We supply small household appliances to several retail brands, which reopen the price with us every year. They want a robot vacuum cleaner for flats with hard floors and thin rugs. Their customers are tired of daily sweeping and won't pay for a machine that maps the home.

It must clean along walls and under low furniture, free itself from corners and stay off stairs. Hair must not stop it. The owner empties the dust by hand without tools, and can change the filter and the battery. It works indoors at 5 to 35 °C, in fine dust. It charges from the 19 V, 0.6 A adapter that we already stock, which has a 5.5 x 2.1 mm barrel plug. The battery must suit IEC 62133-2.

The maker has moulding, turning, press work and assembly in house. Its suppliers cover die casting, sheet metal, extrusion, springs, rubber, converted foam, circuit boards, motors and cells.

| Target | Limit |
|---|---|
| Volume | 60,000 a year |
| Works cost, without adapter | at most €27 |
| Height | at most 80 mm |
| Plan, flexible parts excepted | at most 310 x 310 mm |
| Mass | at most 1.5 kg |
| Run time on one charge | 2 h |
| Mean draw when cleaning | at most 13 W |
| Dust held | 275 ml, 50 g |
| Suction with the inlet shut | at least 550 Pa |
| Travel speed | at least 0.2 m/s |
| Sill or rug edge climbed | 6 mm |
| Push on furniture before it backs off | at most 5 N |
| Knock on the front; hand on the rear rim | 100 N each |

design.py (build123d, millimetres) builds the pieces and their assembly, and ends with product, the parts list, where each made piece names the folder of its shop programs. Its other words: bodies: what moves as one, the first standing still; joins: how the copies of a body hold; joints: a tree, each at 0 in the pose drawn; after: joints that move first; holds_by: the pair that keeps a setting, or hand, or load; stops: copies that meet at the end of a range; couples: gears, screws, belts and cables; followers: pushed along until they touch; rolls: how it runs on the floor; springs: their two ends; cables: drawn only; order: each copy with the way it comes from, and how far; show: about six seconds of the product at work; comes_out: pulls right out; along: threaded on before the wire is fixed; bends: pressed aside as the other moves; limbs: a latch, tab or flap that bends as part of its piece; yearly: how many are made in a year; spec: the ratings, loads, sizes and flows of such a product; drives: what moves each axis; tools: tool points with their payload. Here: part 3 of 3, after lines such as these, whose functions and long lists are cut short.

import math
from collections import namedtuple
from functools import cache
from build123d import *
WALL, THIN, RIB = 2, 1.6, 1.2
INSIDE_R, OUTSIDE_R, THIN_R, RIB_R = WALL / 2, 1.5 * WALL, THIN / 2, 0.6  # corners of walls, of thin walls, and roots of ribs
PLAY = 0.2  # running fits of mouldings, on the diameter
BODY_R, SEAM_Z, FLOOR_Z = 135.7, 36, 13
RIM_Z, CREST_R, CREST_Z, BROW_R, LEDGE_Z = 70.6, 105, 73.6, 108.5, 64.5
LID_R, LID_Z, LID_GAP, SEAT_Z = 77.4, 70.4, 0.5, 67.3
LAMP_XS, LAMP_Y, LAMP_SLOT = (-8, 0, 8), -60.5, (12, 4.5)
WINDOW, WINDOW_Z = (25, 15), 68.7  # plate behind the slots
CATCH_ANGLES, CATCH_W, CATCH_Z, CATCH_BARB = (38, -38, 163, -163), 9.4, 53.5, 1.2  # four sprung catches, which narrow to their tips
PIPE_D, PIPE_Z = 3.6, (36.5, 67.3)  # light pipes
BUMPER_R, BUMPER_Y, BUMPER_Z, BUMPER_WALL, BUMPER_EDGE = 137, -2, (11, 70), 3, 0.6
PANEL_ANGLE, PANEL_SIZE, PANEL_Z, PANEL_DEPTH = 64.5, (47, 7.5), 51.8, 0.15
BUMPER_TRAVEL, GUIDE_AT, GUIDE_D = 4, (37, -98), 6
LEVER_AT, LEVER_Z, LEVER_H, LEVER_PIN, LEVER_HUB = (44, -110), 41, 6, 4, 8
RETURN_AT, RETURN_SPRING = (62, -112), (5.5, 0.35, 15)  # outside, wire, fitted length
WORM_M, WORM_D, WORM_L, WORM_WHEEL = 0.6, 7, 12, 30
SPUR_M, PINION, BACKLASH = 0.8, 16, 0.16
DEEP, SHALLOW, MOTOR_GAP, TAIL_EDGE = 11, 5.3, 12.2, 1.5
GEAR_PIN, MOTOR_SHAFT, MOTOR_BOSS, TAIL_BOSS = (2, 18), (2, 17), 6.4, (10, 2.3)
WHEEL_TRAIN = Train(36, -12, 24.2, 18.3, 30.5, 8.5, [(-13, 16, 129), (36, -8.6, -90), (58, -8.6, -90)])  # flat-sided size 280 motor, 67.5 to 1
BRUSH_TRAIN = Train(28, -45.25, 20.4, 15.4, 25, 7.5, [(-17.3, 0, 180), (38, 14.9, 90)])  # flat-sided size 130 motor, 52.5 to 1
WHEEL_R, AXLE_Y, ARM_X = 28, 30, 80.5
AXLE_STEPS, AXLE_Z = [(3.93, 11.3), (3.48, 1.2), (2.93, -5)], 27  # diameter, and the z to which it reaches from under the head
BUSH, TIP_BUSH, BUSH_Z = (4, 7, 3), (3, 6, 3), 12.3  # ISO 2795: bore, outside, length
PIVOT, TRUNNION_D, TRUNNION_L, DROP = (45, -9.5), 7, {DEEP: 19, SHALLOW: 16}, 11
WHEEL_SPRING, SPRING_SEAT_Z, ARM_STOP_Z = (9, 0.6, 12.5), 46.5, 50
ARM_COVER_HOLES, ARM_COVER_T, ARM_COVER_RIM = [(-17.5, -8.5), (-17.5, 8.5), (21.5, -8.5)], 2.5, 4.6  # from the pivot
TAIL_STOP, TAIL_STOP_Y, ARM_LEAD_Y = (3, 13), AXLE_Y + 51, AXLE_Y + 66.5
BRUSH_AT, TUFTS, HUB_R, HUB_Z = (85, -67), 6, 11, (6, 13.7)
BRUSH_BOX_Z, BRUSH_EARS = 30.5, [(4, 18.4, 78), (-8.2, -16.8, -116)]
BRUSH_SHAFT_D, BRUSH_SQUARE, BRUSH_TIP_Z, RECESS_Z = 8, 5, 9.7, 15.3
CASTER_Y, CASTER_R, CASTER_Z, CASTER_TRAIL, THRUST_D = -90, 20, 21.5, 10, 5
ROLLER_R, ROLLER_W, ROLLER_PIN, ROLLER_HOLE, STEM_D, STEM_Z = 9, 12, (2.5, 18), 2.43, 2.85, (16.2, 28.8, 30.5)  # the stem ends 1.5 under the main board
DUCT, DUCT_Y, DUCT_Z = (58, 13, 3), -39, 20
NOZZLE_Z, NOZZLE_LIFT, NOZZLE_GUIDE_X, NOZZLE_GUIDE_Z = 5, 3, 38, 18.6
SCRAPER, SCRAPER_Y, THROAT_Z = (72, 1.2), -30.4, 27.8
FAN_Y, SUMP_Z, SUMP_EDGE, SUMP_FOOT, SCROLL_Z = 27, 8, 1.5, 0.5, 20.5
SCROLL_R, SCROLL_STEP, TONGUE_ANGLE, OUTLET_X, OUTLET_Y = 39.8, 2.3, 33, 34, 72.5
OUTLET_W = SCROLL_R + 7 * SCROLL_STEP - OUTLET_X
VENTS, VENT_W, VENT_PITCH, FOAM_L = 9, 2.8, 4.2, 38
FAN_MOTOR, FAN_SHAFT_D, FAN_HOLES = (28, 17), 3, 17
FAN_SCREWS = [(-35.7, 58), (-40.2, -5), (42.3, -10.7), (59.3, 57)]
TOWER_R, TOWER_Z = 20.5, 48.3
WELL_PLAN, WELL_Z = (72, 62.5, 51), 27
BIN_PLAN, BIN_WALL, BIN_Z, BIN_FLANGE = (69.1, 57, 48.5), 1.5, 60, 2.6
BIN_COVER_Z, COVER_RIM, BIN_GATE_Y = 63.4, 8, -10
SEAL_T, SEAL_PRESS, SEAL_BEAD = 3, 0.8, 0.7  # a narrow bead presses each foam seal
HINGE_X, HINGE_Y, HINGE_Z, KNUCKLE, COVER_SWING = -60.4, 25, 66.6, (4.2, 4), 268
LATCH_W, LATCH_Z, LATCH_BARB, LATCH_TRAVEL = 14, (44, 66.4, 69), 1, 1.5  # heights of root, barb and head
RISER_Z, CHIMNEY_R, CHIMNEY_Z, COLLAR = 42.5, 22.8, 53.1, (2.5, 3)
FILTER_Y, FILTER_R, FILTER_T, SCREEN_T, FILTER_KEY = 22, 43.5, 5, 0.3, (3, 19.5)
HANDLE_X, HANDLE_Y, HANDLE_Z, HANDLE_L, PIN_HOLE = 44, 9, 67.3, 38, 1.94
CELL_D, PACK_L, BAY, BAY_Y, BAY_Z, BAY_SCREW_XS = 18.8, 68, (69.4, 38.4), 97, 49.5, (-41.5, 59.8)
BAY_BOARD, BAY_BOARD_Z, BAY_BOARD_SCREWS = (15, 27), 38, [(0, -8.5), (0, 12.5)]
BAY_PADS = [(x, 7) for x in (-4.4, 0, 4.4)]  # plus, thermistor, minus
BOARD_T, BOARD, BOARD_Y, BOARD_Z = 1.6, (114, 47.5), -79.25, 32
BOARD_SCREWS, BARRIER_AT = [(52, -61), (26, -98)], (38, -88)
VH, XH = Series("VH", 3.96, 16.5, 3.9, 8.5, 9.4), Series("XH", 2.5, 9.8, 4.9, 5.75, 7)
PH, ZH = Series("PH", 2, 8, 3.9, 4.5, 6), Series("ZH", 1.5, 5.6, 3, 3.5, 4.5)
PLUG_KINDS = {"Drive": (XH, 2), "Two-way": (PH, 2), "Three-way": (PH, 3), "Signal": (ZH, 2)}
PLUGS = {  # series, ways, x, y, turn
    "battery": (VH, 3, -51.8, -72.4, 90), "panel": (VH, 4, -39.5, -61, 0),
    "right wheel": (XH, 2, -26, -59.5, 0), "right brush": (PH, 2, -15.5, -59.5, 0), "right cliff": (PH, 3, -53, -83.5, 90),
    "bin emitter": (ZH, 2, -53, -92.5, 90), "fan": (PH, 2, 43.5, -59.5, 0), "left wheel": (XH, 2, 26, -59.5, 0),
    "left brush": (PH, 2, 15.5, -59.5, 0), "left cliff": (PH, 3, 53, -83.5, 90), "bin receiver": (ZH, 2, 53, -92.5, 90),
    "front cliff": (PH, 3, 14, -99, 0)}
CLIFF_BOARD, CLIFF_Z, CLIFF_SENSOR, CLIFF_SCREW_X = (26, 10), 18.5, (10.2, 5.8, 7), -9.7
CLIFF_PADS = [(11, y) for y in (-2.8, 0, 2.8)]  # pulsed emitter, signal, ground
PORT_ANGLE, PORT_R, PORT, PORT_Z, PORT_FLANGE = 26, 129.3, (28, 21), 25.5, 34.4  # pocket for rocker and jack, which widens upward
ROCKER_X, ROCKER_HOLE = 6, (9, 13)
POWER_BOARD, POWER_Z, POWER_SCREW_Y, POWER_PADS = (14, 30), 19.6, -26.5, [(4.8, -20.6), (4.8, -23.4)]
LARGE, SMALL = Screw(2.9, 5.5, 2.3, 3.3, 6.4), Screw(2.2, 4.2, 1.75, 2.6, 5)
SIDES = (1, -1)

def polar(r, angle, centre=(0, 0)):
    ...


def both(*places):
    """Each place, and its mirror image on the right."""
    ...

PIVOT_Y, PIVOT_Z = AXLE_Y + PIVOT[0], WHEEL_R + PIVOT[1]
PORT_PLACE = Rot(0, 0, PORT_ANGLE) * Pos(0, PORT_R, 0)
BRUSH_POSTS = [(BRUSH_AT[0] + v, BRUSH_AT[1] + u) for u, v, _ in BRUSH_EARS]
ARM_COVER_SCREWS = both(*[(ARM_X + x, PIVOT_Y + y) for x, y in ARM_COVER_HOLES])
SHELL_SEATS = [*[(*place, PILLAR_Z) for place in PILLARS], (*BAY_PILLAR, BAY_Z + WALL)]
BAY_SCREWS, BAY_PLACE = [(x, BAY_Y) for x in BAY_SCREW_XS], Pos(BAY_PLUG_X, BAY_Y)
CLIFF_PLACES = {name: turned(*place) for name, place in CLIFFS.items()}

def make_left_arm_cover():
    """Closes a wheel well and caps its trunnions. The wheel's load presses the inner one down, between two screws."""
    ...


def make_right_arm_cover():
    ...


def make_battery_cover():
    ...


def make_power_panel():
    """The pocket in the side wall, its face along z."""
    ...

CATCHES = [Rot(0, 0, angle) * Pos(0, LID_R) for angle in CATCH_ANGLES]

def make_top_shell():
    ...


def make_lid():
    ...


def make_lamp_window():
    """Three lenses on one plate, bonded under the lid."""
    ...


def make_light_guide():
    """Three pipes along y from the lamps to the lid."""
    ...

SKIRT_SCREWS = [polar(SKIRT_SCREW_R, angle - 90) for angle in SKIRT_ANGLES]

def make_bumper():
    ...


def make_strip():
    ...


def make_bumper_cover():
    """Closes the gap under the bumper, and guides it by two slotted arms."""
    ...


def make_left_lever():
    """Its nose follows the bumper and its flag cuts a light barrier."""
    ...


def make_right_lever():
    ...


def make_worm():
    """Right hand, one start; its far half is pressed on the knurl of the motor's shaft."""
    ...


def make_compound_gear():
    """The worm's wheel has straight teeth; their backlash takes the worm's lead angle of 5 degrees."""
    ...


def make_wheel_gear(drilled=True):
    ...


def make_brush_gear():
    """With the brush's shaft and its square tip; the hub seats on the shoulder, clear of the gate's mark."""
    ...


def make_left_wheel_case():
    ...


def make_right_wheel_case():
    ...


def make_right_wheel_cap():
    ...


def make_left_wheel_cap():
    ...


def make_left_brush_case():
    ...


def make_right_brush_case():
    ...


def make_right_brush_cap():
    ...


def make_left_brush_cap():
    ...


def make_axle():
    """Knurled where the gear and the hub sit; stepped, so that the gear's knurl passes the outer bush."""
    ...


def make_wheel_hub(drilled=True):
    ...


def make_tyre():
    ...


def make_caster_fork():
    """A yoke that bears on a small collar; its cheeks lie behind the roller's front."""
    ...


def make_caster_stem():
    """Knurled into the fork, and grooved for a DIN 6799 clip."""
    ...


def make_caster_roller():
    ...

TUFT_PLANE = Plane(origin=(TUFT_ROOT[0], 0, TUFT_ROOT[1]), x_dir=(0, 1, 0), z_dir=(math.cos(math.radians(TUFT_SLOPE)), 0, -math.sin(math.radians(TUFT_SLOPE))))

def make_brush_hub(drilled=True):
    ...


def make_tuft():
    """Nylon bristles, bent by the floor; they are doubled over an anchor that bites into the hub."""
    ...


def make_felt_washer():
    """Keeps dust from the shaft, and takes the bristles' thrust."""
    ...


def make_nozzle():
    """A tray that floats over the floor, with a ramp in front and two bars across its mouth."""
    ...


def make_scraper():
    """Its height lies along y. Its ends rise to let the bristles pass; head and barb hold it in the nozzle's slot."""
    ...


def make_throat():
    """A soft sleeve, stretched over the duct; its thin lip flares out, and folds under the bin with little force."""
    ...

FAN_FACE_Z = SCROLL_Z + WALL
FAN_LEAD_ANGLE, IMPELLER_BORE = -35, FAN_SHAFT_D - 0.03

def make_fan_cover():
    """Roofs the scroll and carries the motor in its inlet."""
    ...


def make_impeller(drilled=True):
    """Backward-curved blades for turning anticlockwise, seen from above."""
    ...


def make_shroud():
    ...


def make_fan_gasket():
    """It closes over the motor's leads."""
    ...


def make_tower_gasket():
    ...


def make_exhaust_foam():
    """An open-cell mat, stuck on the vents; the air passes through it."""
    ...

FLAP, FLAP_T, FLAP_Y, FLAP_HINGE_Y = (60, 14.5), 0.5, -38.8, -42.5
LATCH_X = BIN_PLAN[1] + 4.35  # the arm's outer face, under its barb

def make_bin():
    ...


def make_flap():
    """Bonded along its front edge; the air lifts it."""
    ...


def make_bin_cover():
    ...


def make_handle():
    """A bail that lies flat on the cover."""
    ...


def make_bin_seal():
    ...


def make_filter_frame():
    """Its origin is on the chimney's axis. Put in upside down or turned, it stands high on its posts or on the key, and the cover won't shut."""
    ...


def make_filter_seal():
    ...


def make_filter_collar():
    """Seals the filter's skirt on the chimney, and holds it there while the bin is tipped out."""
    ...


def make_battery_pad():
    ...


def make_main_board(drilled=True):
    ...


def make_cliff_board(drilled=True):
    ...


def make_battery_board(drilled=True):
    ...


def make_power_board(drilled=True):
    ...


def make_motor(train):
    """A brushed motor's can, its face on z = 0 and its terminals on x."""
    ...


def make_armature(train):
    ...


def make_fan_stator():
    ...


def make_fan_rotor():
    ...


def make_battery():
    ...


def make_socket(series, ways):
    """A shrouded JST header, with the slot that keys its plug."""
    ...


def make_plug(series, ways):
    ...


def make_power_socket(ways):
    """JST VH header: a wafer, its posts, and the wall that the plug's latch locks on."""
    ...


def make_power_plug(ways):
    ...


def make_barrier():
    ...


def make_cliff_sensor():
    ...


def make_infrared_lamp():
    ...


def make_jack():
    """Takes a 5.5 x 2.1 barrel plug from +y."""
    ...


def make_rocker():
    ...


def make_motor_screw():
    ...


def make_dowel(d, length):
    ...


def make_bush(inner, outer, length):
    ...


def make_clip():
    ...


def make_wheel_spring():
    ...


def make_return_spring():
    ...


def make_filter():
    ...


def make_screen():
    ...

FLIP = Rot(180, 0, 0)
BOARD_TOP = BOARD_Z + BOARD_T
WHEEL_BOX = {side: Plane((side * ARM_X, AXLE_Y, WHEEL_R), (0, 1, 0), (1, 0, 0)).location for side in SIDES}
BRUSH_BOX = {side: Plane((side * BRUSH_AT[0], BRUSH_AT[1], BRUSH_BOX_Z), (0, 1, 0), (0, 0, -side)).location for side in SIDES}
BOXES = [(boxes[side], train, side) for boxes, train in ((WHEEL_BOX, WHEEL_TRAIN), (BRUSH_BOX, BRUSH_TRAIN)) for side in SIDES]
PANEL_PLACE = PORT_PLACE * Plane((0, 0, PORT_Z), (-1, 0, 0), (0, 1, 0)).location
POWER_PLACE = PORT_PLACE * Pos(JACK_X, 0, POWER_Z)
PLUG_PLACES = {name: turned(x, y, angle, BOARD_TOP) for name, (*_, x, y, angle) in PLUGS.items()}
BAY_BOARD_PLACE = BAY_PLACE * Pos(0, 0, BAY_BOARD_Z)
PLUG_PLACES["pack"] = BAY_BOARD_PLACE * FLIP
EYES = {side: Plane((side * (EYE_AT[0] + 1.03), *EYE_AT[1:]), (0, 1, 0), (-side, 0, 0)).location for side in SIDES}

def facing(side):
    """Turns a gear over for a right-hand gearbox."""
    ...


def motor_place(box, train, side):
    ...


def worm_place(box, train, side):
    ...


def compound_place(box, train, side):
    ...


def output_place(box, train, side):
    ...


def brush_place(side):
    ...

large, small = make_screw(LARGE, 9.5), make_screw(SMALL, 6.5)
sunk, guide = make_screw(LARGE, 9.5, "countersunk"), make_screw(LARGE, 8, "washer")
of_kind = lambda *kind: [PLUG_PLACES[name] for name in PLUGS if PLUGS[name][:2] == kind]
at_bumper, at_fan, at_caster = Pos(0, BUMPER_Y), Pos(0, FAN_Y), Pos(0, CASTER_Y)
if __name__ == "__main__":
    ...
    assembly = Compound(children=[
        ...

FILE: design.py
        Pos() * make_top_shell(),  # Top shell-1
        Pos() * make_lid(),  # Lid-1
        Pos(0, LAMP_Y, WINDOW_Z) * make_lamp_window(),  # Lamp window-1
        Pos(0, LAMP_Y, PIPE_Z[0]) * Rot(90, 0, 0) * make_light_guide(),  # Light guide-1
        at_bumper * make_bumper(),  # Bumper-1
        at_bumper * make_strip(),  # Bumper strip-1
        at_bumper * make_bumper_cover(),  # Bumper cover-1
        Pos(*LEVER_AT, LEVER_Z) * make_left_lever(),  # Left lever-1
        Pos(-LEVER_AT[0], LEVER_AT[1], LEVER_Z) * make_right_lever(),  # Right lever-1
        *[Pos(*at, LEVER_Z) * Rot(-90, 0, 0) * make_return_spring() for at in both(RETURN_AT)],  # Return spring
        WHEEL_BOX[1] * make_left_wheel_case(),  # Left wheel case-1
        WHEEL_BOX[1] * make_left_wheel_cap(),  # Left wheel cap-1
        WHEEL_BOX[-1] * make_right_wheel_case(),  # Right wheel case-1
        WHEEL_BOX[-1] * make_right_wheel_cap(),  # Right wheel cap-1
        BRUSH_BOX[1] * make_left_brush_case(),  # Left brush case-1
        BRUSH_BOX[1] * make_left_brush_cap(),  # Left brush cap-1
        BRUSH_BOX[-1] * make_right_brush_case(),  # Right brush case-1
        BRUSH_BOX[-1] * make_right_brush_cap(),  # Right brush cap-1
        *[motor_place(*box) * make_motor(WHEEL_TRAIN) for box in BOXES[:2]],  # Wheel motor
        *[motor_place(*box) * make_armature(WHEEL_TRAIN) for box in BOXES[:2]],  # Wheel motor rotor
        *[motor_place(*box) * make_motor(BRUSH_TRAIN) for box in BOXES[2:]],  # Brush motor
        *[motor_place(*box) * make_armature(BRUSH_TRAIN) for box in BOXES[2:]],  # Brush motor rotor
        *[worm_place(*box) * make_worm() for box in BOXES],  # Worm
        *[compound_place(*box) * make_compound_gear() for box in BOXES],  # Compound gear
        *[compound_place(*box) * Pos(0, 0, DEEP + 1.1 - GEAR_PIN[1]) * make_dowel(*GEAR_PIN) for box in BOXES],  # Gear pin
        *[output_place(*box) * make_wheel_gear() for box in BOXES[:2]],  # Wheel gear
        *[output_place(*box) * make_brush_gear() for box in BOXES[2:]],  # Brush gear
        *[box * Pos(x, y, -side * WALL) * facing(-side) * small for box, train, side in BOXES for x, y, _ in train.lugs],  # Gearbox screw
        *[WHEEL_BOX[side] * facing(side) * Pos(0, 0, AXLE_Z) * make_axle() for side in SIDES],  # Axle
        *[WHEEL_BOX[side] * facing(side) * Pos(0, 0, BUSH_Z) * make_bush(*BUSH) for side in SIDES],  # Axle bush
        *[WHEEL_BOX[side] * facing(side) * Pos(0, 0, -TIP_BUSH[2]) * make_bush(*TIP_BUSH) for side in SIDES],  # Tip bush
        *[WHEEL_BOX[side] * facing(side) * make_wheel_hub() for side in SIDES],  # Wheel hub
        *[WHEEL_BOX[side] * facing(side) * make_tyre() for side in SIDES],  # Tyre
        *[Pos(side * ARM_X, AXLE_Y, SPRING_SEAT_Z) * make_wheel_spring() for side in SIDES],  # Wheel spring
        Pos(ARM_X, PIVOT_Y, FLOOR_Z) * make_left_arm_cover(),  # Left arm cover-1
        Pos(-ARM_X, PIVOT_Y, FLOOR_Z) * make_right_arm_cover(),  # Right arm cover-1
        *[brush_place(side) * make_brush_hub() for side in SIDES],  # Brush hub
        *[brush_place(side) * Rot(0, 0, 360 * k / TUFTS) * make_tuft() for side in SIDES for k in range(TUFTS)],  # Bristle tuft
        *[Pos(*at, HUB_Z[1] + 0.1) * make_felt_washer() for at in both(BRUSH_AT)],  # Felt washer
        *[Pos(*at, BRUSH_TIP_Z - 1.4) * FLIP * small for at in both(BRUSH_AT)],  # Brush screw
        at_caster * make_caster_fork(),  # Caster fork-1
        at_caster * Pos(0, 0, STEM_Z[0]) * FLIP * make_caster_stem(),  # Caster stem-1
        at_caster * Pos(0, 0, STEM_Z[1]) * make_clip(),  # Caster clip-1
        at_caster * Pos(0, CASTER_TRAIL, ROLLER_R) * Rot(0, 90, 0) * make_caster_roller(),  # Caster roller-1
        at_caster * Pos(-ROLLER_PIN[1] / 2, CASTER_TRAIL, ROLLER_R) * Rot(0, 90, 0) * make_dowel(*ROLLER_PIN),  # Roller pin-1
        Pos(0, DUCT_Y) * make_nozzle(),  # Nozzle-1
        Pos(0, SCRAPER_Y) * Rot(90, 0, 0) * make_scraper(),  # Scraper-1
        Pos(0, DUCT_Y) * make_throat(),  # Throat-1
        Pos() * make_fan_cover(),  # Fan cover-1
        at_fan * Pos(0, 0, FAN_FACE_Z) * make_fan_stator(),  # Fan motor-1
        at_fan * Pos(0, 0, FAN_FACE_Z) * make_fan_rotor(),  # Fan motor rotor-1
        *[at_fan * Pos(side * FAN_HOLES / 2, 0, SCROLL_Z) * FLIP * make_motor_screw() for side in SIDES],  # Fan motor screw
        at_fan * make_impeller(),  # Impeller-1
        at_fan * make_shroud(),  # Impeller shroud-1
        at_fan * Pos(0, 0, FAN_FACE_Z) * make_fan_gasket(),  # Fan gasket-1
        at_fan * Pos(0, 0, TOWER_Z) * make_tower_gasket(),  # Tower gasket-1
        Pos(OUTLET_X + OUTLET_W / 2, OUTLET_Y - FOAM_L / 2 - THIN_R, SUMP_Z + WALL) * make_exhaust_foam(),  # Exhaust filter foam-1
        Pos() * make_bin(),  # Dust bin-1
        Pos() * make_flap(),  # Inlet flap-1
        Pos() * make_bin_cover(),  # Bin cover-1
        Pos(0, 0, BIN_COVER_Z - SEAL_T) * make_bin_seal(),  # Bin seal-1
        *[Pos(HINGE_X, end * (HINGE_Y - 4), HINGE_Z) * Rot(-end * 90, 0, 0) * make_dowel(2, 8) for end in SIDES],  # Hinge pin
        Pos(0, HANDLE_Y, HANDLE_Z) * make_handle(),  # Bin handle-1
        *[Pos(side * (HANDLE_X - 1.8), HANDLE_Y, HANDLE_Z) * Rot(0, side * 90, 0) * make_dowel(2, 8) for side in SIDES],  # Handle pin
        at_fan * make_filter_frame(),  # Filter frame-1
        at_fan * Pos(0, 0, CHIMNEY_Z + RIB) * make_screen(),  # Filter screen-1
        at_fan * Pos(0, 0, CHIMNEY_Z + RIB + SCREEN_T) * make_filter(),  # Filter-1
        at_fan * Pos(0, 0, CHIMNEY_Z - COLLAR[1] - 0.2) * make_filter_collar(),  # Filter collar-1
        Pos(0, FILTER_Y, BIN_COVER_Z - SEAL_T) * make_filter_seal(),  # Filter seal-1
        Pos(0, BAY_Y, FLOOR_Z) * make_battery(),  # Battery-1
        Pos(0, BAY_Y, BAY_Z - 2) * make_battery_pad(),  # Battery pad-1
        Pos(0, BAY_Y, FLOOR_Z) * make_battery_cover(),  # Battery cover-1
        BAY_BOARD_PLACE * make_battery_board(),  # Battery board-1
        Pos(0, 0, BOARD_Z) * make_main_board(),  # Main board-1
        *[place * make_socket(XH, 2) for place in of_kind(XH, 2)],  # Drive socket
        *[place * make_socket(PH, 2) for place in of_kind(PH, 2)],  # Two-way socket
        *[place * make_socket(PH, 3) for place in of_kind(PH, 3)],  # Three-way socket
        *[place * make_socket(ZH, 2) for place in of_kind(ZH, 2)],  # Signal socket
        *[place * make_plug(XH, 2) for place in of_kind(XH, 2)],  # Drive plug
        *[place * make_plug(PH, 2) for place in of_kind(PH, 2)],  # Two-way plug
        *[place * make_plug(PH, 3) for place in of_kind(PH, 3)],  # Three-way plug
        *[place * make_plug(ZH, 2) for place in of_kind(ZH, 2)],  # Signal plug
        *[PLUG_PLACES[name] * make_power_socket(3) for name in ("battery", "pack")],  # Battery socket
        *[PLUG_PLACES[name] * make_power_plug(3) for name in ("battery", "pack")],  # Battery plug
        PLUG_PLACES["panel"] * make_power_socket(4),  # Panel socket-1
        PLUG_PLACES["panel"] * make_power_plug(4),  # Panel plug-1
        *[Pos(*at, BOARD_TOP) * make_barrier() for at in both(BARRIER_AT)],  # Light barrier
        *[place * Pos(0, 0, CLIFF_Z) * make_cliff_board() for place in CLIFF_PLACES.values()],  # Cliff board
        *[place * Pos(0, 0, CLIFF_Z) * make_cliff_sensor() for place in CLIFF_PLACES.values()],  # Cliff sensor
        EYES[-1] * make_infrared_lamp(),  # Bin emitter-1
        EYES[1] * make_infrared_lamp(),  # Bin receiver-1
        PANEL_PLACE * make_power_panel(),  # Power panel-1
        PANEL_PLACE * Pos(-ROCKER_X, 0, THIN) * make_rocker(),  # Rocker switch-1
        POWER_PLACE * make_power_board(),  # Power board-1
        POWER_PLACE * Pos(0, 0, BOARD_T) * make_jack(),  # Charge jack-1
        *[Pos(x, y, seat - WALL) * FLIP * large for x, y, seat in both(*SHELL_SEATS)],  # Shell screw
        *[Pos(*at, BOARD_TOP) * large for at in both(*BOARD_SCREWS)],  # Board screw
        *[Pos(*at, BRUSH_BOX_Z + THIN) * large for at in both(*BRUSH_POSTS)],  # Brush drive screw
        *[Pos(*at, FAN_FACE_Z) * small for at in FAN_SCREWS],  # Fan screw
        *[place * Pos(CLIFF_SCREW_X, 0, CLIFF_Z + BOARD_T) * small for place in CLIFF_PLACES.values()],  # Sensor screw
        POWER_PLACE * Pos(0, POWER_SCREW_Y, BOARD_T) * small,  # Sensor screw-4
        *[BAY_BOARD_PLACE * Pos(*at, BOARD_T) * small for at in BAY_BOARD_SCREWS],  # Sensor screw
        *[at_bumper * Pos(*at, BUMPER_Z[0]) * FLIP * small for at in SKIRT_SCREWS],  # Bumper screw
        *[Pos(*at, FLOOR_Z - ARM_COVER_T) * FLIP * sunk for at in ARM_COVER_SCREWS],  # Cover screw
        *[Pos(*at, FLOOR_Z - WALL) * FLIP * sunk for at in BAY_SCREWS],  # Cover screw
        *[Pos(*at, BUMPER_Z[0] - PLAY) * FLIP * guide for at in both(GUIDE_AT)],  # Guide screw
        *[Pos(*at, NOZZLE_GUIDE_Z) * guide for at in both((NOZZLE_GUIDE_X, DUCT_Y))],  # Guide screw
    ])


# ---------------------------------------------------------------- leads

def lead(d, colour, points, first=None, last=(0, 0, -1), body="frame"):
    """A cable through points; its first point may lie on a moving body."""
    spots = [Vector(point) for point in points]
    ways = [(b - a).normalized() + (c - b).normalized() for a, b, c in zip(spots, spots[1:], spots[2:])]
    ways = [Vector(first or spots[1] - spots[0]), *ways, Vector(last)]
    return {"d": d, "finish": f"{colour} plastic",
            "through": [[body if k == 0 else "frame", list(spot), list(way.normalized())] for k, (spot, way) in enumerate(zip(spots, ways))]}


def plug_top(name, pole=0):
    """Where a core enters its plug, pole half pitches from the middle."""
    series = PLUGS[name][0] if name in PLUGS else VH
    return (PLUG_PLACES[name] * Pos(pole * series.pitch / 2, 0, series.height)).position


def loom(name, colours, ends, route, spread, d=1.2, shift=0, **how):
    """One core for each colour, from its terminal along a common route to its pole of a plug."""
    poles = range(1 - len(colours), len(colours), 2)
    return [lead(d, colour, [end, *[Vector(point) + Vector(spread) * pole for point in route], plug_top(name, pole + shift)], **how)
            for colour, end, pole in zip(colours, ends, poles)]


def cliff_loom(name, route, spread):
    place = CLIFF_PLACES[name] * Pos(0, 0, CLIFF_Z + BOARD_T)
    pads = [(place * Pos(*at)).position for at in CLIFF_PADS]
    return loom(name, ("red", "yellow", "black"), pads, [pads[1] + (0, 0, 12), *route], spread, 1, first=(0, 0, 1))


def terminals(box, train, side):
    return [(motor_place(box, train, side) * Pos(way * train.poles, 0, -train.motor_l - 3)).position for way in SIDES]


def side_leads(side, name):
    """The leads of one side's wheel, brush and cliff sensor."""
    k, at = SIDES.index(side), lambda *points: [(side * x, y, z) for x, y, z in points]
    upper, lower = sorted(terminals(*BOXES[k]), key=lambda point: -point.Z)
    wheel = [lead(1.2, colour, [start, *at(*rise, (ARM_X + 2 * way, ARM_LEAD_Y, 54), (86 + way, 90, 59.3), (90.2 + 0.6 * way, 74, 57),
                                           (90.2 + 0.6 * way, 36, 56.8), (90.2 + 0.6 * way, 10, 56.8), (89 + 0.6 * way, -12, 56.5),
                                           (80 + 0.6 * way, -36, 55), (62, -52 - 0.7 * way, 54), (46, -56.5 - 0.7 * way, 54),
                                           (32, -57.5 - 0.7 * way, 55)),
                                plug_top(f"{name} wheel", side * way)],
                  body=f"{name} arm")
             for colour, start, way, rise in (("orange", upper, 1, []), ("black", lower, -1, [(ARM_X - 2.5, ARM_LEAD_Y + 1.6, 38)]))]
    brush = loom(f"{name} brush", ("green", "blue"), terminals(*BOXES[2 + k])[::-1],
                 at((85, -14.5, 42), (82, -28, 49), (62, -55, 50), (34, -69, 54)), (0.5, 0, 0.5), first=(0, 0, 1))
    return [*wheel, *brush, *cliff_loom(f"{name} cliff", at((98, -58, 46), (66, -79, 52)), (-0.3 * side, 0.45, 0))]


PACK_CORES = ("red", "white", "black")


def pack_lead(colour, pole):
    """One core of the pack's own lead, from the end of the pack round the pocket to its plug."""
    plug = plug_top("pack", pole)
    return lead(1.4, colour, [(PACK_L / 2, 84 + 0.8 * pole, 26), (plug.X - 2, 83 + 0.4 * pole, 24), (plug.X, 87, 17), (plug.X, BAY_Y - 4.5, 15.8), plug],
                first=(1, 0, 0), last=(0, 0, 1))


def leads():
    port = lambda x, y, z: (PORT_PLACE * Pos(x, y, z)).position
    eye = lambda side: [(EYES[side] * Pos(-way, 0, -4)).position for way in SIDES]
    fan = [(*polar(FAN_MOTOR[0] / 2, FAN_LEAD_ANGLE - way * 2.6, (0, FAN_Y)), FAN_FACE_Z + 0.7) for way in SIDES]
    bay = [(BAY_BOARD_PLACE * Pos(*at, BOARD_T)).position for at in BAY_PADS]
    inlet = [(POWER_PLACE * Pos(*at, BOARD_T)).position for at in POWER_PADS]
    return [
        *side_leads(1, "left"), *side_leads(-1, "right"), *cliff_loom("front cliff", [(11, -117, 44), (12, -110, 52)], (0.55, 0, 0)),
        *[pack_lead(colour, pole) for colour, pole in zip(PACK_CORES, (-2, 0, 2))],
        *loom("battery", PACK_CORES, bay,
              [(44, 101, 50), (33, 98, 56), (-25, 97, 55), (-50, 82, 56.5), (-63, 62, 58.3), (-67, 40, 58.3), (-67, -10, 58.3), (-67, -45, 58.3), (-62, -63, 60)],
              (0.3, 0.45, 0.7), 1.4, first=(0, 0, 1)),
        *loom("panel", ("red", "orange"), [port(ROCKER_X, -14, PORT_Z - 2.5 * way) for way in SIDES],
              [port(ROCKER_X - 1, -22, 36), (-53, 94, 50), (-65, 82, 58.5), (-70.3, 58, 57.5), (-70.3, 30, 57.5), (-70.3, -10, 57.5),
               (-70, -42, 56), (-56, -58, 57.5)], (0.7, 0.3, 0), 1.4, -2),
        *loom("panel", ("brown", "black"), inlet,
              [inlet[0] + (0, 0, 20), (-60, 94, 58), (-80, 78, 59.5), (-90.2, 58, 59), (-90.2, 30, 59), (-90.2, 10, 59), (-86, -18, 59), (-72, -50, 61),
               (-50, -65, 60)], (0.6, 0.3, 0), 1.2, 2, first=(0, 0, 1)),
        *loom("fan", ("red", "black"), fan,
              [(*polar(32, FAN_LEAD_ANGLE, (0, FAN_Y)), FAN_FACE_Z + 0.7), (42, -3, 23.4), (56, -16, 23), (68, -27, 25), (68, -35, 38),
               (62, -48, 50), (50, -57, 52)], (0.4, 0.55, 0)),
        *loom("bin emitter", ("red", "green"), eye(-1), [(-77, -15, 43), (-76, -28, 46), (-64, -70, 48), (-58, -86, 52)], (0.6, 0.3, 0), 1),
        *loom("bin receiver", ("purple", "green"), eye(1), [(77, -15, 43), (76, -28, 46), (64, -70, 48), (58, -86, 52)], (0.6, 0.3, 0), 1)]


# ---------------------------------------------------------------- the product

GREY, BLACK, BLUE, WHITE = "#464b57 plastic", "#25272c plastic", "#00a0e0 plastic", "white plastic"
X, Y, Z, DOWN = [1, 0, 0], [0, 1, 0], [0, 0, 1], [0, 0, -1]
NAMES = {1: "left", -1: "right"}


def copies(name, *numbers):
    return [f"{name}-{k}" for k in numbers]


def count(name, last, first=1):
    return copies(name, *range(first, last + 1))


def made(material, finish, *names, **more):
    return {name: {"folder": name.lower().replace(" ", "_"), "material": material, "finish": finish, **more} for name in names}


def bought(what, material, finish, grams, **more):
    return {"bought": what, "material": material, "finish": finish, "grams": grams, **more}


def forming_screw(what, start, length):
    return bought(what, "steel", "blackened steel", 0.6, threads=[{"male": True, "d": LARGE.d, "pitch": -1.3, "from": [0, 0, start], "to": [0, 0, -length]}])


def put(names, way=None, travel=40, **how):
    step = {"put": [names] if isinstance(names, str) else names, **how}
    return step | {"from": list(way), "travel": travel} if way is not None else step


def hinge(name, on, place, axis=None, **more):
    return {"name": name, "type": "hinge", "on": on, "moves": name, "at": list(place.position), "axis": axis or list(Plane(place).z_dir), **more}


def gear_train(k):
    """Bodies, joints, couples, joins and assembly of gearbox k: left and right wheel, left and right brush."""
    box, train, side = BOXES[k - 1]
    wheel, n = train is WHEEL_TRAIN, (k - 1) % 2 + 1
    kind = "wheel" if wheel else "brush"
    name, title = f"{NAMES[side]} {kind}", kind.title()
    carrier = f"{NAMES[side]} arm" if wheel else "frame"
    case, cap, motor, rotor, gear = f"{name.capitalize()} case-1", f"{name.capitalize()} cap-1", f"{title} motor-{n}", f"{title} motor rotor-{n}", f"{title} gear-{n}"
    worm, compound, pin = f"Worm-{k}", f"Compound gear-{k}", f"Gear pin-{k}"
    first = sum(len(other.lugs) for _, other, _ in BOXES[:k - 1])
    screws, out = count("Gearbox screw", first + len(train.lugs), first + 1), Plane(box).z_dir * side
    tufts = count("Bristle tuft", TUFTS * n, TUFTS * (n - 1) + 1)
    turning = copies("Axle", n) + copies("Wheel hub", n) + copies("Tyre", n) if wheel else [f"Brush hub-{n}", f"Brush screw-{n}", *tufts]
    bushes = [f"Axle bush-{n}", f"Tip bush-{n}"] if wheel else []
    shaft, close = [], [put(cap, -out)]
    if wheel:
        # The tyre is injection-moulded over the hub
        hub = [put(f"Wheel hub-{n}"), put(f"Tyre-{n}", in_place="poured"), put(f"Axle-{n}", out)]
        shaft = [put(bushes[0], out), {"group": f"{name} hub", "steps": hub}, put(f"@{name} hub", out)]
        close = [{"group": f"{name} cap", "steps": [put(cap), put(bushes[1], out)]}, put(f"@{name} cap", -out)]
    return {
        "bodies": {name: [gear, *turning], f"{name} compound": [compound], f"{name} rotor": [rotor, worm],
                   **({carrier: [case, cap, motor, pin, *bushes, *screws]} if wheel else {})},
        "joints": [hinge(name, carrier, box), hinge(f"{name} compound", carrier, compound_place(box, train, 1)),
                   hinge(f"{name} rotor", carrier, motor_place(box, train, side))],
        "couples": [{"follows": f"{name} compound", "drive": name, "ratio": -train.teeth / PINION, "between": [compound, gear]},
                    {"follows": f"{name} rotor", "drive": f"{name} compound", "ratio": -WORM_WHEEL, "between": [worm, compound]}],
        # Speeds are those at the running load on a hard floor: 0.02 N m at a wheel, 0.01 at a brush
        "drives": [{"joint": name, "by": [motor, rotor], **({"rated": 0.06, "peak": 0.2, "speed": 480} if wheel else {"rated": 0.02, "peak": 0.04, "speed": 900})}],
        # Worm, gear and hub sit on knurls; a tuft is held by its anchor, not by the press alone
        "joins": [[worm, rotor, "press"], *[[bush, half, "press"] for bush, half in zip(bushes, (case, cap))],
                  *([[gear, f"Axle-{n}", "press"], [f"Wheel hub-{n}", f"Axle-{n}", "press"], [f"Tyre-{n}", f"Wheel hub-{n}", "overmould"]] if wheel else
                    [[tuft, f"Brush hub-{n}", "press"] for tuft in tufts])],
        # Before the cap goes on, worm, teeth, gear pin and plain bores get 0.3 g of PAO grease with PTFE, NLGI 2, safe on ABS and acetal
        "order": [{"group": f"{name} drive", "steps": [
            put(case), put(pin, -out), *shaft, put(gear, -out), put(compound, -out),
            {"group": f"{name} motor", "steps": [put([motor, rotor]), put(worm, -Y_WAY)]}, put(f"@{name} motor", -out),
            *close, put(screws, -out)]}]}


def brush_steps(side):
    n = SIDES.index(side) + 1
    ways = [Plane(brush_place(side) * Rot(0, 0, 360 * k / TUFTS) * TUFT_PLANE.location).z_dir for k in range(TUFTS)]
    return [{"group": f"{NAMES[side]} bristles", "steps": [put(f"Brush hub-{n}"), *[put(f"Bristle tuft-{TUFTS * (n - 1) + k + 1}", way, 15) for k, way in enumerate(ways)]]},
            put(f"@{NAMES[side]} bristles", DOWN)]


CATCH_BEND, LATCH_BEND, LID_LIFT, BIN_LIFT = 4.6, 3.8, 270, 130
UNLATCHED = {f"catch {k}": CATCH_BEND for k in range(1, len(CATCHES) + 1)}
BIN_OUT = {"lid": LID_LIFT, "bin": BIN_LIFT}
Y_WAY, PORT_WAY = Vector(Y), Plane(PORT_PLACE).y_dir
TRAINS = [gear_train(k) for k in (1, 2, 3, 4)]
of_trains = lambda key: [item for train in TRAINS for item in train[key]]
SOCKETS = [*[copy for word, kind in PLUG_KINDS.items() for copy in count(f"{word} socket", sum(plug[:2] == kind for plug in PLUGS.values()))],
           "Battery socket-1", "Panel socket-1"]
LEAD_PLUGS = [socket.replace("socket", "plug") for socket in SOCKETS]
BAY_SOCKET, PACK_PLUG = "Battery socket-2", "Battery plug-2"
WHEEL_MOTOR = "DC motor size 280 with flats, 24.2 x 18.3 x 30.5, 12 V 2 W 6400 rpm, with knurled shaft, thrust washers and suppression capacitor"
BRUSH_MOTOR = "DC motor size 130 with flats, 20.4 x 15.4 x 25, 12 V 1.2 W 10500 rpm, with knurled shaft and suppression capacitor"
FAN_UNIT = "brushless fan motor 2817, 11.1 V 10.88 W 10200 rpm, with sensorless driver, two ball bearings and knurled shaft"

product = {
    "name": "Robot vacuum cleaner",
    "yearly": 60000,
    "pieces": {
        **made("ABS", GREY, "Base", "Top shell", "Lid", "Bumper"),
        **made("ABS", BLACK, "Bumper cover", "Left arm cover", "Right arm cover", "Battery cover", "Power panel", "Nozzle", "Fan cover", "Brush hub", "Wheel hub",
               *[f"{side} wheel {half}" for side in ("Left", "Right") for half in ("case", "cap")]),
        **made("ABS", WHITE, "Impeller", "Impeller shroud", "Filter frame", "Bin handle"),
        **made("ABS", "clear", "Dust bin", "Bin cover"),  # the clear grade, MABS
        **made("PC", "clear", "Lamp window", "Light guide"),
        **made("acetal (POM)", WHITE, "Compound gear", "Left lever", "Right lever"),
        **made("acetal (POM)", BLACK, "Caster fork", *[f"{side} brush {half}" for side in ("Left", "Right") for half in ("case", "cap")]),
        **made("PA6", WHITE, "Wheel gear", "Brush gear", "Caster roller"),

        **made("rubber EPDM", BLUE, "Bumper strip"),
        **made("TPE", "dark grey rubber", "Tyre", "Scraper", "Throat"),
        **made("rubber", "black rubber", "Inlet flap", flexible=True),
        **made("foam", "dark grey foam", "Fan gasket", "Tower gasket", "Exhaust filter foam", "Bin seal", "Filter seal", "Filter collar", "Battery pad"),
        **made("felt", "grey felt", "Felt washer"),
        **made("brass C360", "brass", "Worm"),
        **made("cold-heading steel C10C", "zinc steel", "Axle", "Caster stem"),
        **made("stainless steel 304", "steel", "Wheel spring", "Return spring"),
        **made("FR4", "green plastic", "Main board", "Cliff board", "Power board", "Battery board"),
        "Wheel motor": bought(WHEEL_MOTOR, "steel", "zinc steel", 29), "Wheel motor rotor": bought(WHEEL_MOTOR, "steel", "steel", 13),
        "Brush motor": bought(BRUSH_MOTOR, "steel", "zinc steel", 13), "Brush motor rotor": bought(BRUSH_MOTOR, "steel", "steel", 6),
        "Fan motor": bought(FAN_UNIT, "steel", "zinc steel", 30, threads=[
            {"male": False, "d": 2.5, "pitch": 0.45, "from": [side * FAN_HOLES / 2, 0, 0], "to": [side * FAN_HOLES / 2, 0, 3.8]} for side in SIDES]),
        "Fan motor rotor": bought(FAN_UNIT, "steel", "steel", 16),
        "Battery": bought("lithium-ion battery pack 3S1P 18650, 10.89 V 2.4 Ah, with protection board and thermistor", "steel", "#2f7fd0 plastic", 165),
        "Bristle tuft": bought("tuft of 55 nylon bristles 0.25 x 132, doubled over a brass anchor", "PA6", BLUE, 0.4, flexible=True),
        "Filter": bought("pleated fibre filter medium, 5 deep, cut to 85 with a hole of 52", "felt", "white felt", 3),
        "Filter screen": bought("woven nylon filter mesh 0.3, cut to 85 with a hole of 52", "PA6", WHITE, 0.4),
        **{f"{word} {part}": bought(f"JST {series.name} {ways}-way {what}, {amps} A", "PA6", WHITE, grams)
           for (word, (series, ways)), (amps, grams) in zip(PLUG_KINDS.items(), ((3, 0.3), (2, 0.2), (2, 0.2), (1, 0.1)))
           for part, what in (("socket", "header"), ("plug", "crimp housing"))},
        **{f"{word} {part}": bought(f"JST VH {ways}-way {what}, 10 A", "PA6", WHITE, 0.8)
           for word, ways in (("Battery", 3), ("Panel", 4)) for part, what in (("socket", "header"), ("plug", "crimp housing with latch"))},
        "Light barrier": bought("slotted light barrier ITR9608, 5 V", "PC", BLACK, 0.6),
        "Cliff sensor": bought("reflective infrared sensor TCRT5000, 5 V", "PC", BLACK, 0.3),
        "Bin emitter": bought("infrared emitter 3 mm, 940 nm, 20 mA", "PC", "clear", 0.2),
        "Bin receiver": bought("phototransistor 3 mm, 5 V", "PC", BLACK, 0.2),
        "Rocker switch": bought("rocker switch KCD11, 6 A at 125 V, for a 13 x 9 cut-out", "PA6", BLACK, 2),
        "Charge jack": bought("DC jack 5.5 x 2.1 for boards, 24 V 2 A", "PA6", BLACK, 1.5),
        "Axle bush": bought("oiled sintered bronze bush ISO 2795, 4 x 7 x 3", "sintered bronze", "bronze", 0.5),
        "Tip bush": bought("oiled sintered bronze bush ISO 2795, 3 x 6 x 3", "sintered bronze", "bronze", 0.4),
        "Gear pin": {"bought": "ISO2338 2x18"}, "Caster clip": {"bought": "DIN6799 2.3"},
        "Roller pin": bought("steel pin 2.5 x 18, knurled at one end", "steel", "zinc steel", 0.7),
        "Handle pin": bought("steel pin 2 x 8, knurled at one end", "steel", "zinc steel", 0.2),
        "Hinge pin": bought("steel hinge pin 2 x 8, knurled at one end", "steel", "zinc steel", 0.2),
        "Fan motor screw": bought("pan screw ISO 7045 M2.5 x 5 with nylon locking patch", "steel", "zinc steel", 0.4,
                                  threads=[{"male": True, "d": 2.5, "pitch": 0.45, "from": [0, 0, 0], "to": [0, 0, -5]}]),
        **{f"{name} screw": {"bought": "TAPPING 2.9x9.5"} for name in ("Shell", "Board", "Brush drive")},
        **{f"{name} screw": {"bought": "TAPPING 2.2x6.5"} for name in ("Gearbox", "Brush", "Fan", "Sensor", "Bumper")},
        "Cover screw": forming_screw("countersunk thread-forming screw 2.9 x 9.5", -1.3, 9.5),
        "Guide screw": forming_screw("washer-head thread-forming screw 2.9 x 8", 0, 8)},
    "bodies": {
        "frame": ["Base-1"],
        **{name: members for train in TRAINS for name, members in train["bodies"].items()},
        "fan": ["Fan motor rotor-1", "Impeller-1", "Impeller shroud-1"],
        "bumper": ["Bumper-1", "Bumper strip-1", "Bumper cover-1", *count("Bumper screw", 4)],
        "left lever": ["Left lever-1"], "right lever": ["Right lever-1"],
        "caster": ["Caster fork-1", "Caster stem-1", "Caster clip-1", "Roller pin-1"], "caster roller": ["Caster roller-1"],
        "nozzle": ["Nozzle-1", "Scraper-1", *copies("Guide screw", 3, 4)],
        "lid": ["Lid-1", "Lamp window-1"],
        "bin": ["Dust bin-1", "Inlet flap-1", "Filter collar-1", *count("Hinge pin", 2)], "filter": ["Filter frame-1", "Filter screen-1", "Filter-1"],
        "bin cover": ["Bin cover-1", "Bin seal-1", "Filter seal-1", *count("Handle pin", 2)],
        "handle": ["Bin handle-1"]},
    "joins": [
        *of_trains("joins"),
        ["Lamp window-1", "Lid-1", "glue"], ["Light guide-1", "Top shell-1", "glue"], ["Bumper strip-1", "Bumper-1", "glue"],
        ["Caster stem-1", "Caster fork-1", "press"], ["Roller pin-1", "Caster fork-1", "press"], ["Caster clip-1", "Caster stem-1", "snap"],
        ["Scraper-1", "Nozzle-1", "snap"], ["Throat-1", "Base-1", "press"],
        ["Impeller-1", "Fan motor rotor-1", "press"], ["Impeller shroud-1", "Impeller-1", "weld"],
        ["Fan gasket-1", "Fan cover-1", "glue"], ["Tower gasket-1", "Top shell-1", "glue"], ["Battery pad-1", "Base-1", "glue"],
        ["Exhaust filter foam-1", "Base-1", "glue"],
        ["Inlet flap-1", "Dust bin-1", "glue"], ["Filter collar-1", "Dust bin-1", "glue"], *[[pin, "Dust bin-1", "press"] for pin in count("Hinge pin", 2)],
        ["Filter screen-1", "Filter frame-1", "glue"], ["Filter-1", "Filter frame-1", "glue"],  # one cartridge, changed as a whole
        ["Bin seal-1", "Bin cover-1", "glue"], ["Filter seal-1", "Bin cover-1", "glue"], *[[pin, "Bin cover-1", "press"] for pin in count("Handle pin", 2)],
        *[[part, "Main board-1", "solder"] for part in SOCKETS + count("Light barrier", 2)], [BAY_SOCKET, "Battery board-1", "solder"],
        # Plugs hold by their contacts and their lock, and pull out by hand
        *[[plug, socket, "press"] for plug, socket in zip(LEAD_PLUGS, SOCKETS)], [PACK_PLUG, BAY_SOCKET, "press"],
        *[[f"Cliff sensor-{k}", f"Cliff board-{k}", "solder"] for k in (1, 2, 3)],
        ["Bin emitter-1", "Base-1", "glue"], ["Bin receiver-1", "Base-1", "glue"],
        ["Charge jack-1", "Power board-1", "solder"], ["Rocker switch-1", "Power panel-1", "snap"]],
    "joints": [
        *[hinge(f"{NAMES[side]} arm", "frame", Pos(side * ARM_X, PIVOT_Y, PIVOT_Z), X, range=[0, DROP], lifted=True) for side in SIDES],
        *of_trains("joints"),
        hinge("fan", "frame", Pos(0, FAN_Y, FAN_FACE_Z)),
        # The bumper also yaws 1.7 degrees on its two posts, so that a hit on one side trips one lever
        {"name": "bumper", "type": "slide", "on": "frame", "moves": "bumper", "at": [0, GUIDE_AT[1], BUMPER_Z[0]], "axis": Y, "range": [0, BUMPER_TRAVEL]},
        *[hinge(f"{NAMES[side]} lever", "frame", Pos(side * LEVER_AT[0], LEVER_AT[1], LEVER_Z), [0, 0, side], range=[-1, 12]) for side in SIDES],
        hinge("caster", "frame", Pos(0, CASTER_Y, CASTER_Z)),
        hinge("caster roller", "caster", Pos(0, CASTER_Y + CASTER_TRAIL, ROLLER_R), X),
        {"name": "nozzle", "type": "slide", "on": "frame", "moves": "nozzle", "at": [0, DUCT_Y, FLOOR_Z], "axis": Z, "range": [0, NOZZLE_LIFT], "holds_by": "load"},
        # A finger lifts the lid's rear edge first, and the ramps push the catches aside
        {"name": "lid", "type": "slide", "on": "frame", "moves": "lid", "at": [0, 0, LID_Z], "axis": Z, "range": [0, LID_LIFT],
         "comes_out": True, "holds_by": "hand", "after": UNLATCHED},
        {"name": "bin", "type": "slide", "on": "frame", "moves": "bin", "at": [0, FAN_Y, WELL_Z], "axis": Z, "range": [0, BIN_LIFT],
         "comes_out": True, "holds_by": "hand", "after": {"lid": LID_LIFT}},
        # With the bin out of its well, a thumb presses the latch, the seals push the cover up, and it swings right over
        hinge("bin cover", "bin", Pos(HINGE_X, 0, HINGE_Z), [0, -1, 0], range=[0, COVER_SWING], holds_by="hand", after={**BIN_OUT, "latch": LATCH_BEND}),
        {"name": "filter", "type": "slide", "on": "bin", "moves": "filter", "at": [0, FAN_Y, CHIMNEY_Z], "axis": Z, "range": [0, 20],
         "comes_out": True, "holds_by": ["Filter collar-1", "Filter frame-1"], "after": {**BIN_OUT, "latch": LATCH_BEND, "bin cover": 180}},
        hinge("handle", "bin cover", Pos(0, HANDLE_Y, HANDLE_Z), [-1, 0, 0], range=[0, 180], holds_by="hand", after={"lid": LID_LIFT})],
    "stops": [
        *[{"joint": f"{NAMES[side]} arm", "at": at, "between": [f"{NAMES[side].title()} wheel case-1", "Base-1"]} for side in SIDES for at in (0, DROP)],
        *[{"joint": "bumper", "at": at, "between": ["Bumper cover-1", "Base-1"]} for at in (0, BUMPER_TRAVEL)],
        {"joint": "bumper", "at": BUMPER_TRAVEL, "between": ["Bumper-1", "Top shell-1"]},
        {"joint": "nozzle", "at": 0, "between": ["Guide screw-3", "Base-1"]}, {"joint": "nozzle", "at": NOZZLE_LIFT, "between": ["Nozzle-1", "Base-1"]},
        {"joint": "bin", "at": 0, "between": ["Dust bin-1", "Top shell-1"]},
        {"joint": "filter", "at": 0, "between": ["Filter frame-1", "Dust bin-1"]}],
    "couples": of_trains("couples"),
    "followers": [{"joint": f"{NAMES[side]} lever", "between": [f"{NAMES[side].title()} lever-1", "Bumper-1"], "toward": -1} for side in SIDES],
    "bends": [["Throat-1", "Dust bin-1"]],  # its lip is drawn free; the bin's floor folds it down by 0.8
    "springs": [
        *[{"copy": f"Wheel spring-{n}", "from": [f"{NAMES[side]} arm", [side * ARM_X, AXLE_Y, SPRING_SEAT_Z]],
           "to": ["frame", [side * ARM_X, AXLE_Y, SPRING_SEAT_Z + WHEEL_SPRING[2]]]} for n, side in enumerate(SIDES, 1)],
        *[{"copy": f"Return spring-{n}", "from": [f"{NAMES[side]} lever", [side * RETURN_AT[0], RETURN_AT[1], LEVER_Z]],
           "to": ["frame", [side * RETURN_AT[0], RETURN_AT[1] + RETURN_SPRING[2], LEVER_Z]]} for n, side in enumerate(SIDES, 1)]],
    "limbs": [
        {"name": "flap", "of": "Inlet flap-1", "box": [[-FLAP[0], FLAP_HINGE_Y, WELL_Z], [FLAP[0], 0, BIN_Z]],
         "at": [0, FLAP_HINGE_Y, RISER_Z + FLAP_T], "axis": X, "range": [0, 50]},
        *[{"name": f"catch {k}", "of": "Lid-1",
           "box": [[place.position.X - 7, place.position.Y - 7, CATCH_Z - 4.5], [place.position.X + 7, place.position.Y + 7, SEAT_Z - 0.1]],
           "at": list((place * Pos(0, -0.7, SEAT_Z)).position), "axis": list(-Plane(place).x_dir), "range": [0, CATCH_BEND]} for k, place in enumerate(CATCHES, 1)],
        {"name": "latch", "of": "Dust bin-1", "box": [[LATCH_X - 2.4, -LATCH_W / 2 - 1, LATCH_Z[0] + 0.8], [LATCH_X + 2, LATCH_W / 2 + 1, LATCH_Z[2] + 1]],
         "at": [LATCH_X - 1.1, 0, LATCH_Z[0]], "axis": [0, -1, 0], "range": [0, LATCH_BEND], "after": BIN_OUT}],
    "rolls": {"along": [0, -1, 0], "wheels": [["left wheel", "Tyre-1"], ["right wheel", "Tyre-2"], ["caster roller", "Caster roller-1"]]},
    "drives": [*of_trains("drives"), {"joint": "fan", "by": ["Fan motor-1", "Fan motor rotor-1"], "rated": 0.007, "peak": 0.01, "speed": 61200}],
    "tools": [{"on": "Dust bin-1", "at": [0, 0, WELL_Z + BIN_WALL], "payload_kg": 0.05}],
    # Charge: 19 V 0.6 A from the jack, through the power board's fuse, to the LT3652 on the main board: 0.5 A to 12.6 V, with its own timer
    # and the pack's thermistor. It joins the battery ahead of the rocker, so the robot charges while it is switched off.
    # Logic: 5 V 0.1 A from the main board's regulator, which battery and jack feed through a diode each. Asleep it draws under 0.1 mA.
    # The charger's input carries no other load; without the adapter a diode holds it at the pack's voltage, and it is shut down.
    # Wheels: one DRV8870 bridge each, limited to 0.6 A, on the orange and black pairs, with XH plugs.
    # Brushes: one low-side MOSFET each, 0.4 A at stall, on the green and blue pairs; a shunt tells the controller of a tangled brush.
    # Fan: a low-side MOSFET, 0.6 A in use and 1 A at most, on the red and black pair.
    # Cliff sensors: pulsed emitter, signal and ground on red, yellow and black, to analogue inputs. Bin emitter and receiver: a pair each, with ZH plugs.
    # Battery: plus, thermistor and minus on red, white and black. Charge: the brown and black pair. Rocker: the red and orange pair.
    "cables": leads(),
    "order": [
        put("Base-1"), put("Battery pad-1", DOWN, 60),
        {"group": "caster", "steps": [put("Caster fork-1"), put("Caster stem-1", DOWN), put("Caster roller-1", DOWN), put("Roller pin-1", X)]},
        put("@caster", DOWN), put("Caster clip-1", [-1, 0, 0], 8),
        {"group": "nozzle", "steps": [put("Nozzle-1"), put("Scraper-1", Z)]}, put("@nozzle", DOWN), put(copies("Guide screw", 3, 4), Z), put("Throat-1", Z),
        *[step for k in (1, 2, 3) for step in ({"group": f"cliff {k}", "steps": [put(f"Cliff board-{k}"), put(f"Cliff sensor-{k}", DOWN)]}, put(f"@cliff {k}", Z))],
        {"group": "inlet", "steps": [put("Power board-1"), put("Charge jack-1", Z)]}, put("@inlet", Z),
        {"group": "bay", "steps": [put("Battery board-1"), put(BAY_SOCKET, DOWN)]}, put("@bay", Z), put(count("Sensor screw", 6), Z),
        {"group": "panel", "steps": [put("Power panel-1"), put("Rocker switch-1", PORT_WAY)]}, put("@panel", Z),
        put("Exhaust filter foam-1", Z),
        {"group": "fan", "steps": [put("Fan cover-1"), put("Fan gasket-1", Z), put(["Fan motor-1", "Fan motor rotor-1"], Z), put(count("Fan motor screw", 2), DOWN),
                                   {"group": "impeller", "steps": [put("Impeller-1"), put("Impeller shroud-1", Z)]}, put("@impeller", DOWN)]},
        put("@fan", Z), put(count("Fan screw", 4), Z),
        *of_trains("order"),
        put("@left brush drive", Z), put("@right brush drive", Z), put(count("Brush drive screw", 4), Z),
        put(count("Wheel spring", 2), DOWN, 60), put("@left wheel drive", DOWN, 60), put("@right wheel drive", DOWN, 60),
        put(["Left arm cover-1", "Right arm cover-1"], DOWN), put(count("Cover screw", 6), DOWN),
        put(["Bin emitter-1", "Bin receiver-1"], Z),
        {"group": "board", "steps": [put("Main board-1"), put(SOCKETS + count("Light barrier", 2), Z)]}, put("@board", Z), put(count("Board screw", 4), Z),
        put(LEAD_PLUGS, Z), put(["Left lever-1", "Right lever-1"], Z), put(count("Return spring", 2), Z),
        {"group": "shell", "steps": [put("Top shell-1"), put("Light guide-1", DOWN), put("Tower gasket-1", Z)]}, put("@shell", Z, 60), put(count("Shell screw", 6), DOWN, 60),
        {"group": "bumper", "steps": [put("Bumper-1"), put("Bumper strip-1", [0, -1, 0])]}, put("@bumper", [0, -1, 0], 130),
        put("Bumper cover-1", DOWN), put(count("Bumper screw", 4) + copies("Guide screw", 1, 2), DOWN),
        put("Battery-1", DOWN, 60), put(PACK_PLUG, DOWN), put("Battery cover-1", DOWN), put(copies("Cover screw", 7, 8), DOWN),
        put(count("Felt washer", 2), DOWN), *brush_steps(1), *brush_steps(-1), put(count("Brush screw", 2), DOWN),
        {"group": "dust box", "steps": [
            put("Dust bin-1"), put("Inlet flap-1", Z), put("Filter collar-1", Z),
            {"group": "cartridge", "steps": [put("Filter frame-1"), put("Filter screen-1", Z), put("Filter-1", Z)]}, put("@cartridge", Z),
            {"group": "bin top", "steps": [put("Bin cover-1"), put(["Bin seal-1", "Filter seal-1"], DOWN),
                                           put("Bin handle-1", Z), put("Handle pin-1", X), put("Handle pin-2", [-1, 0, 0])]},
            put("@bin top", Z), put("Hinge pin-1", Y), put("Hinge pin-2", [0, -1, 0])]},
        put("@dust box", Z, 60),
        {"group": "lid", "steps": [put("Lid-1"), put("Lamp window-1", DOWN)]}, put("@lid", Z)],
    "show": [
        {"light": True, "move": {"fan": 1440, "flap": 50, "left brush": 360, "right brush": 360}, "seconds": 0.8, "steady": True},
        {"move": {"roll": 260, "fan": 5040, "left brush": 1440, "right brush": 1440}, "seconds": 2, "steady": True},
        {"move": {"bumper": BUMPER_TRAVEL, "nozzle": NOZZLE_LIFT, "fan": 5760, "left brush": 1620, "right brush": 1620}, "seconds": 0.4},
        {"move": {"roll": 0, "bumper": 0, "nozzle": 0, "caster": 180, "fan": 8640, "left brush": 2520, "right brush": 2520}, "seconds": 1.6},
        {"move": {**UNLATCHED, "flap": 0}, "seconds": 0.1}, {"move": {"lid": LID_LIFT}, "seconds": 0.6}, {"move": {"handle": 60, "bin": BIN_LIFT}, "seconds": 0.6},
        {"move": {"handle": 0, "latch": LATCH_BEND}, "seconds": 0.3}, {"move": {"bin cover": 100}, "seconds": 0.6}],
    "spec": {
        "size": [275, 275, 74], "grams": 1500, "volts": 10.89, "watts": 13, "run_hours": 2,
        "loads": [{"on": "Bumper-1", "newtons": 100, "way": Y, "at": [0, BUMPER_Y - BUMPER_R, PANEL_Z]},  # a knock
                  {"on": "Top shell-1", "newtons": 100, "way": DOWN, "at": [0, CREST_R, CREST_Z]}],  # a hand that leans on it
        "flows": [{"of": "air", "in": [0, DUCT_Y, NOZZLE_Z + 3], "out": [OUTLET_X + OUTLET_W / 2, OUTLET_Y - VENT_W, SUMP_Z + 1], "open": {"flap": 50}}]}}
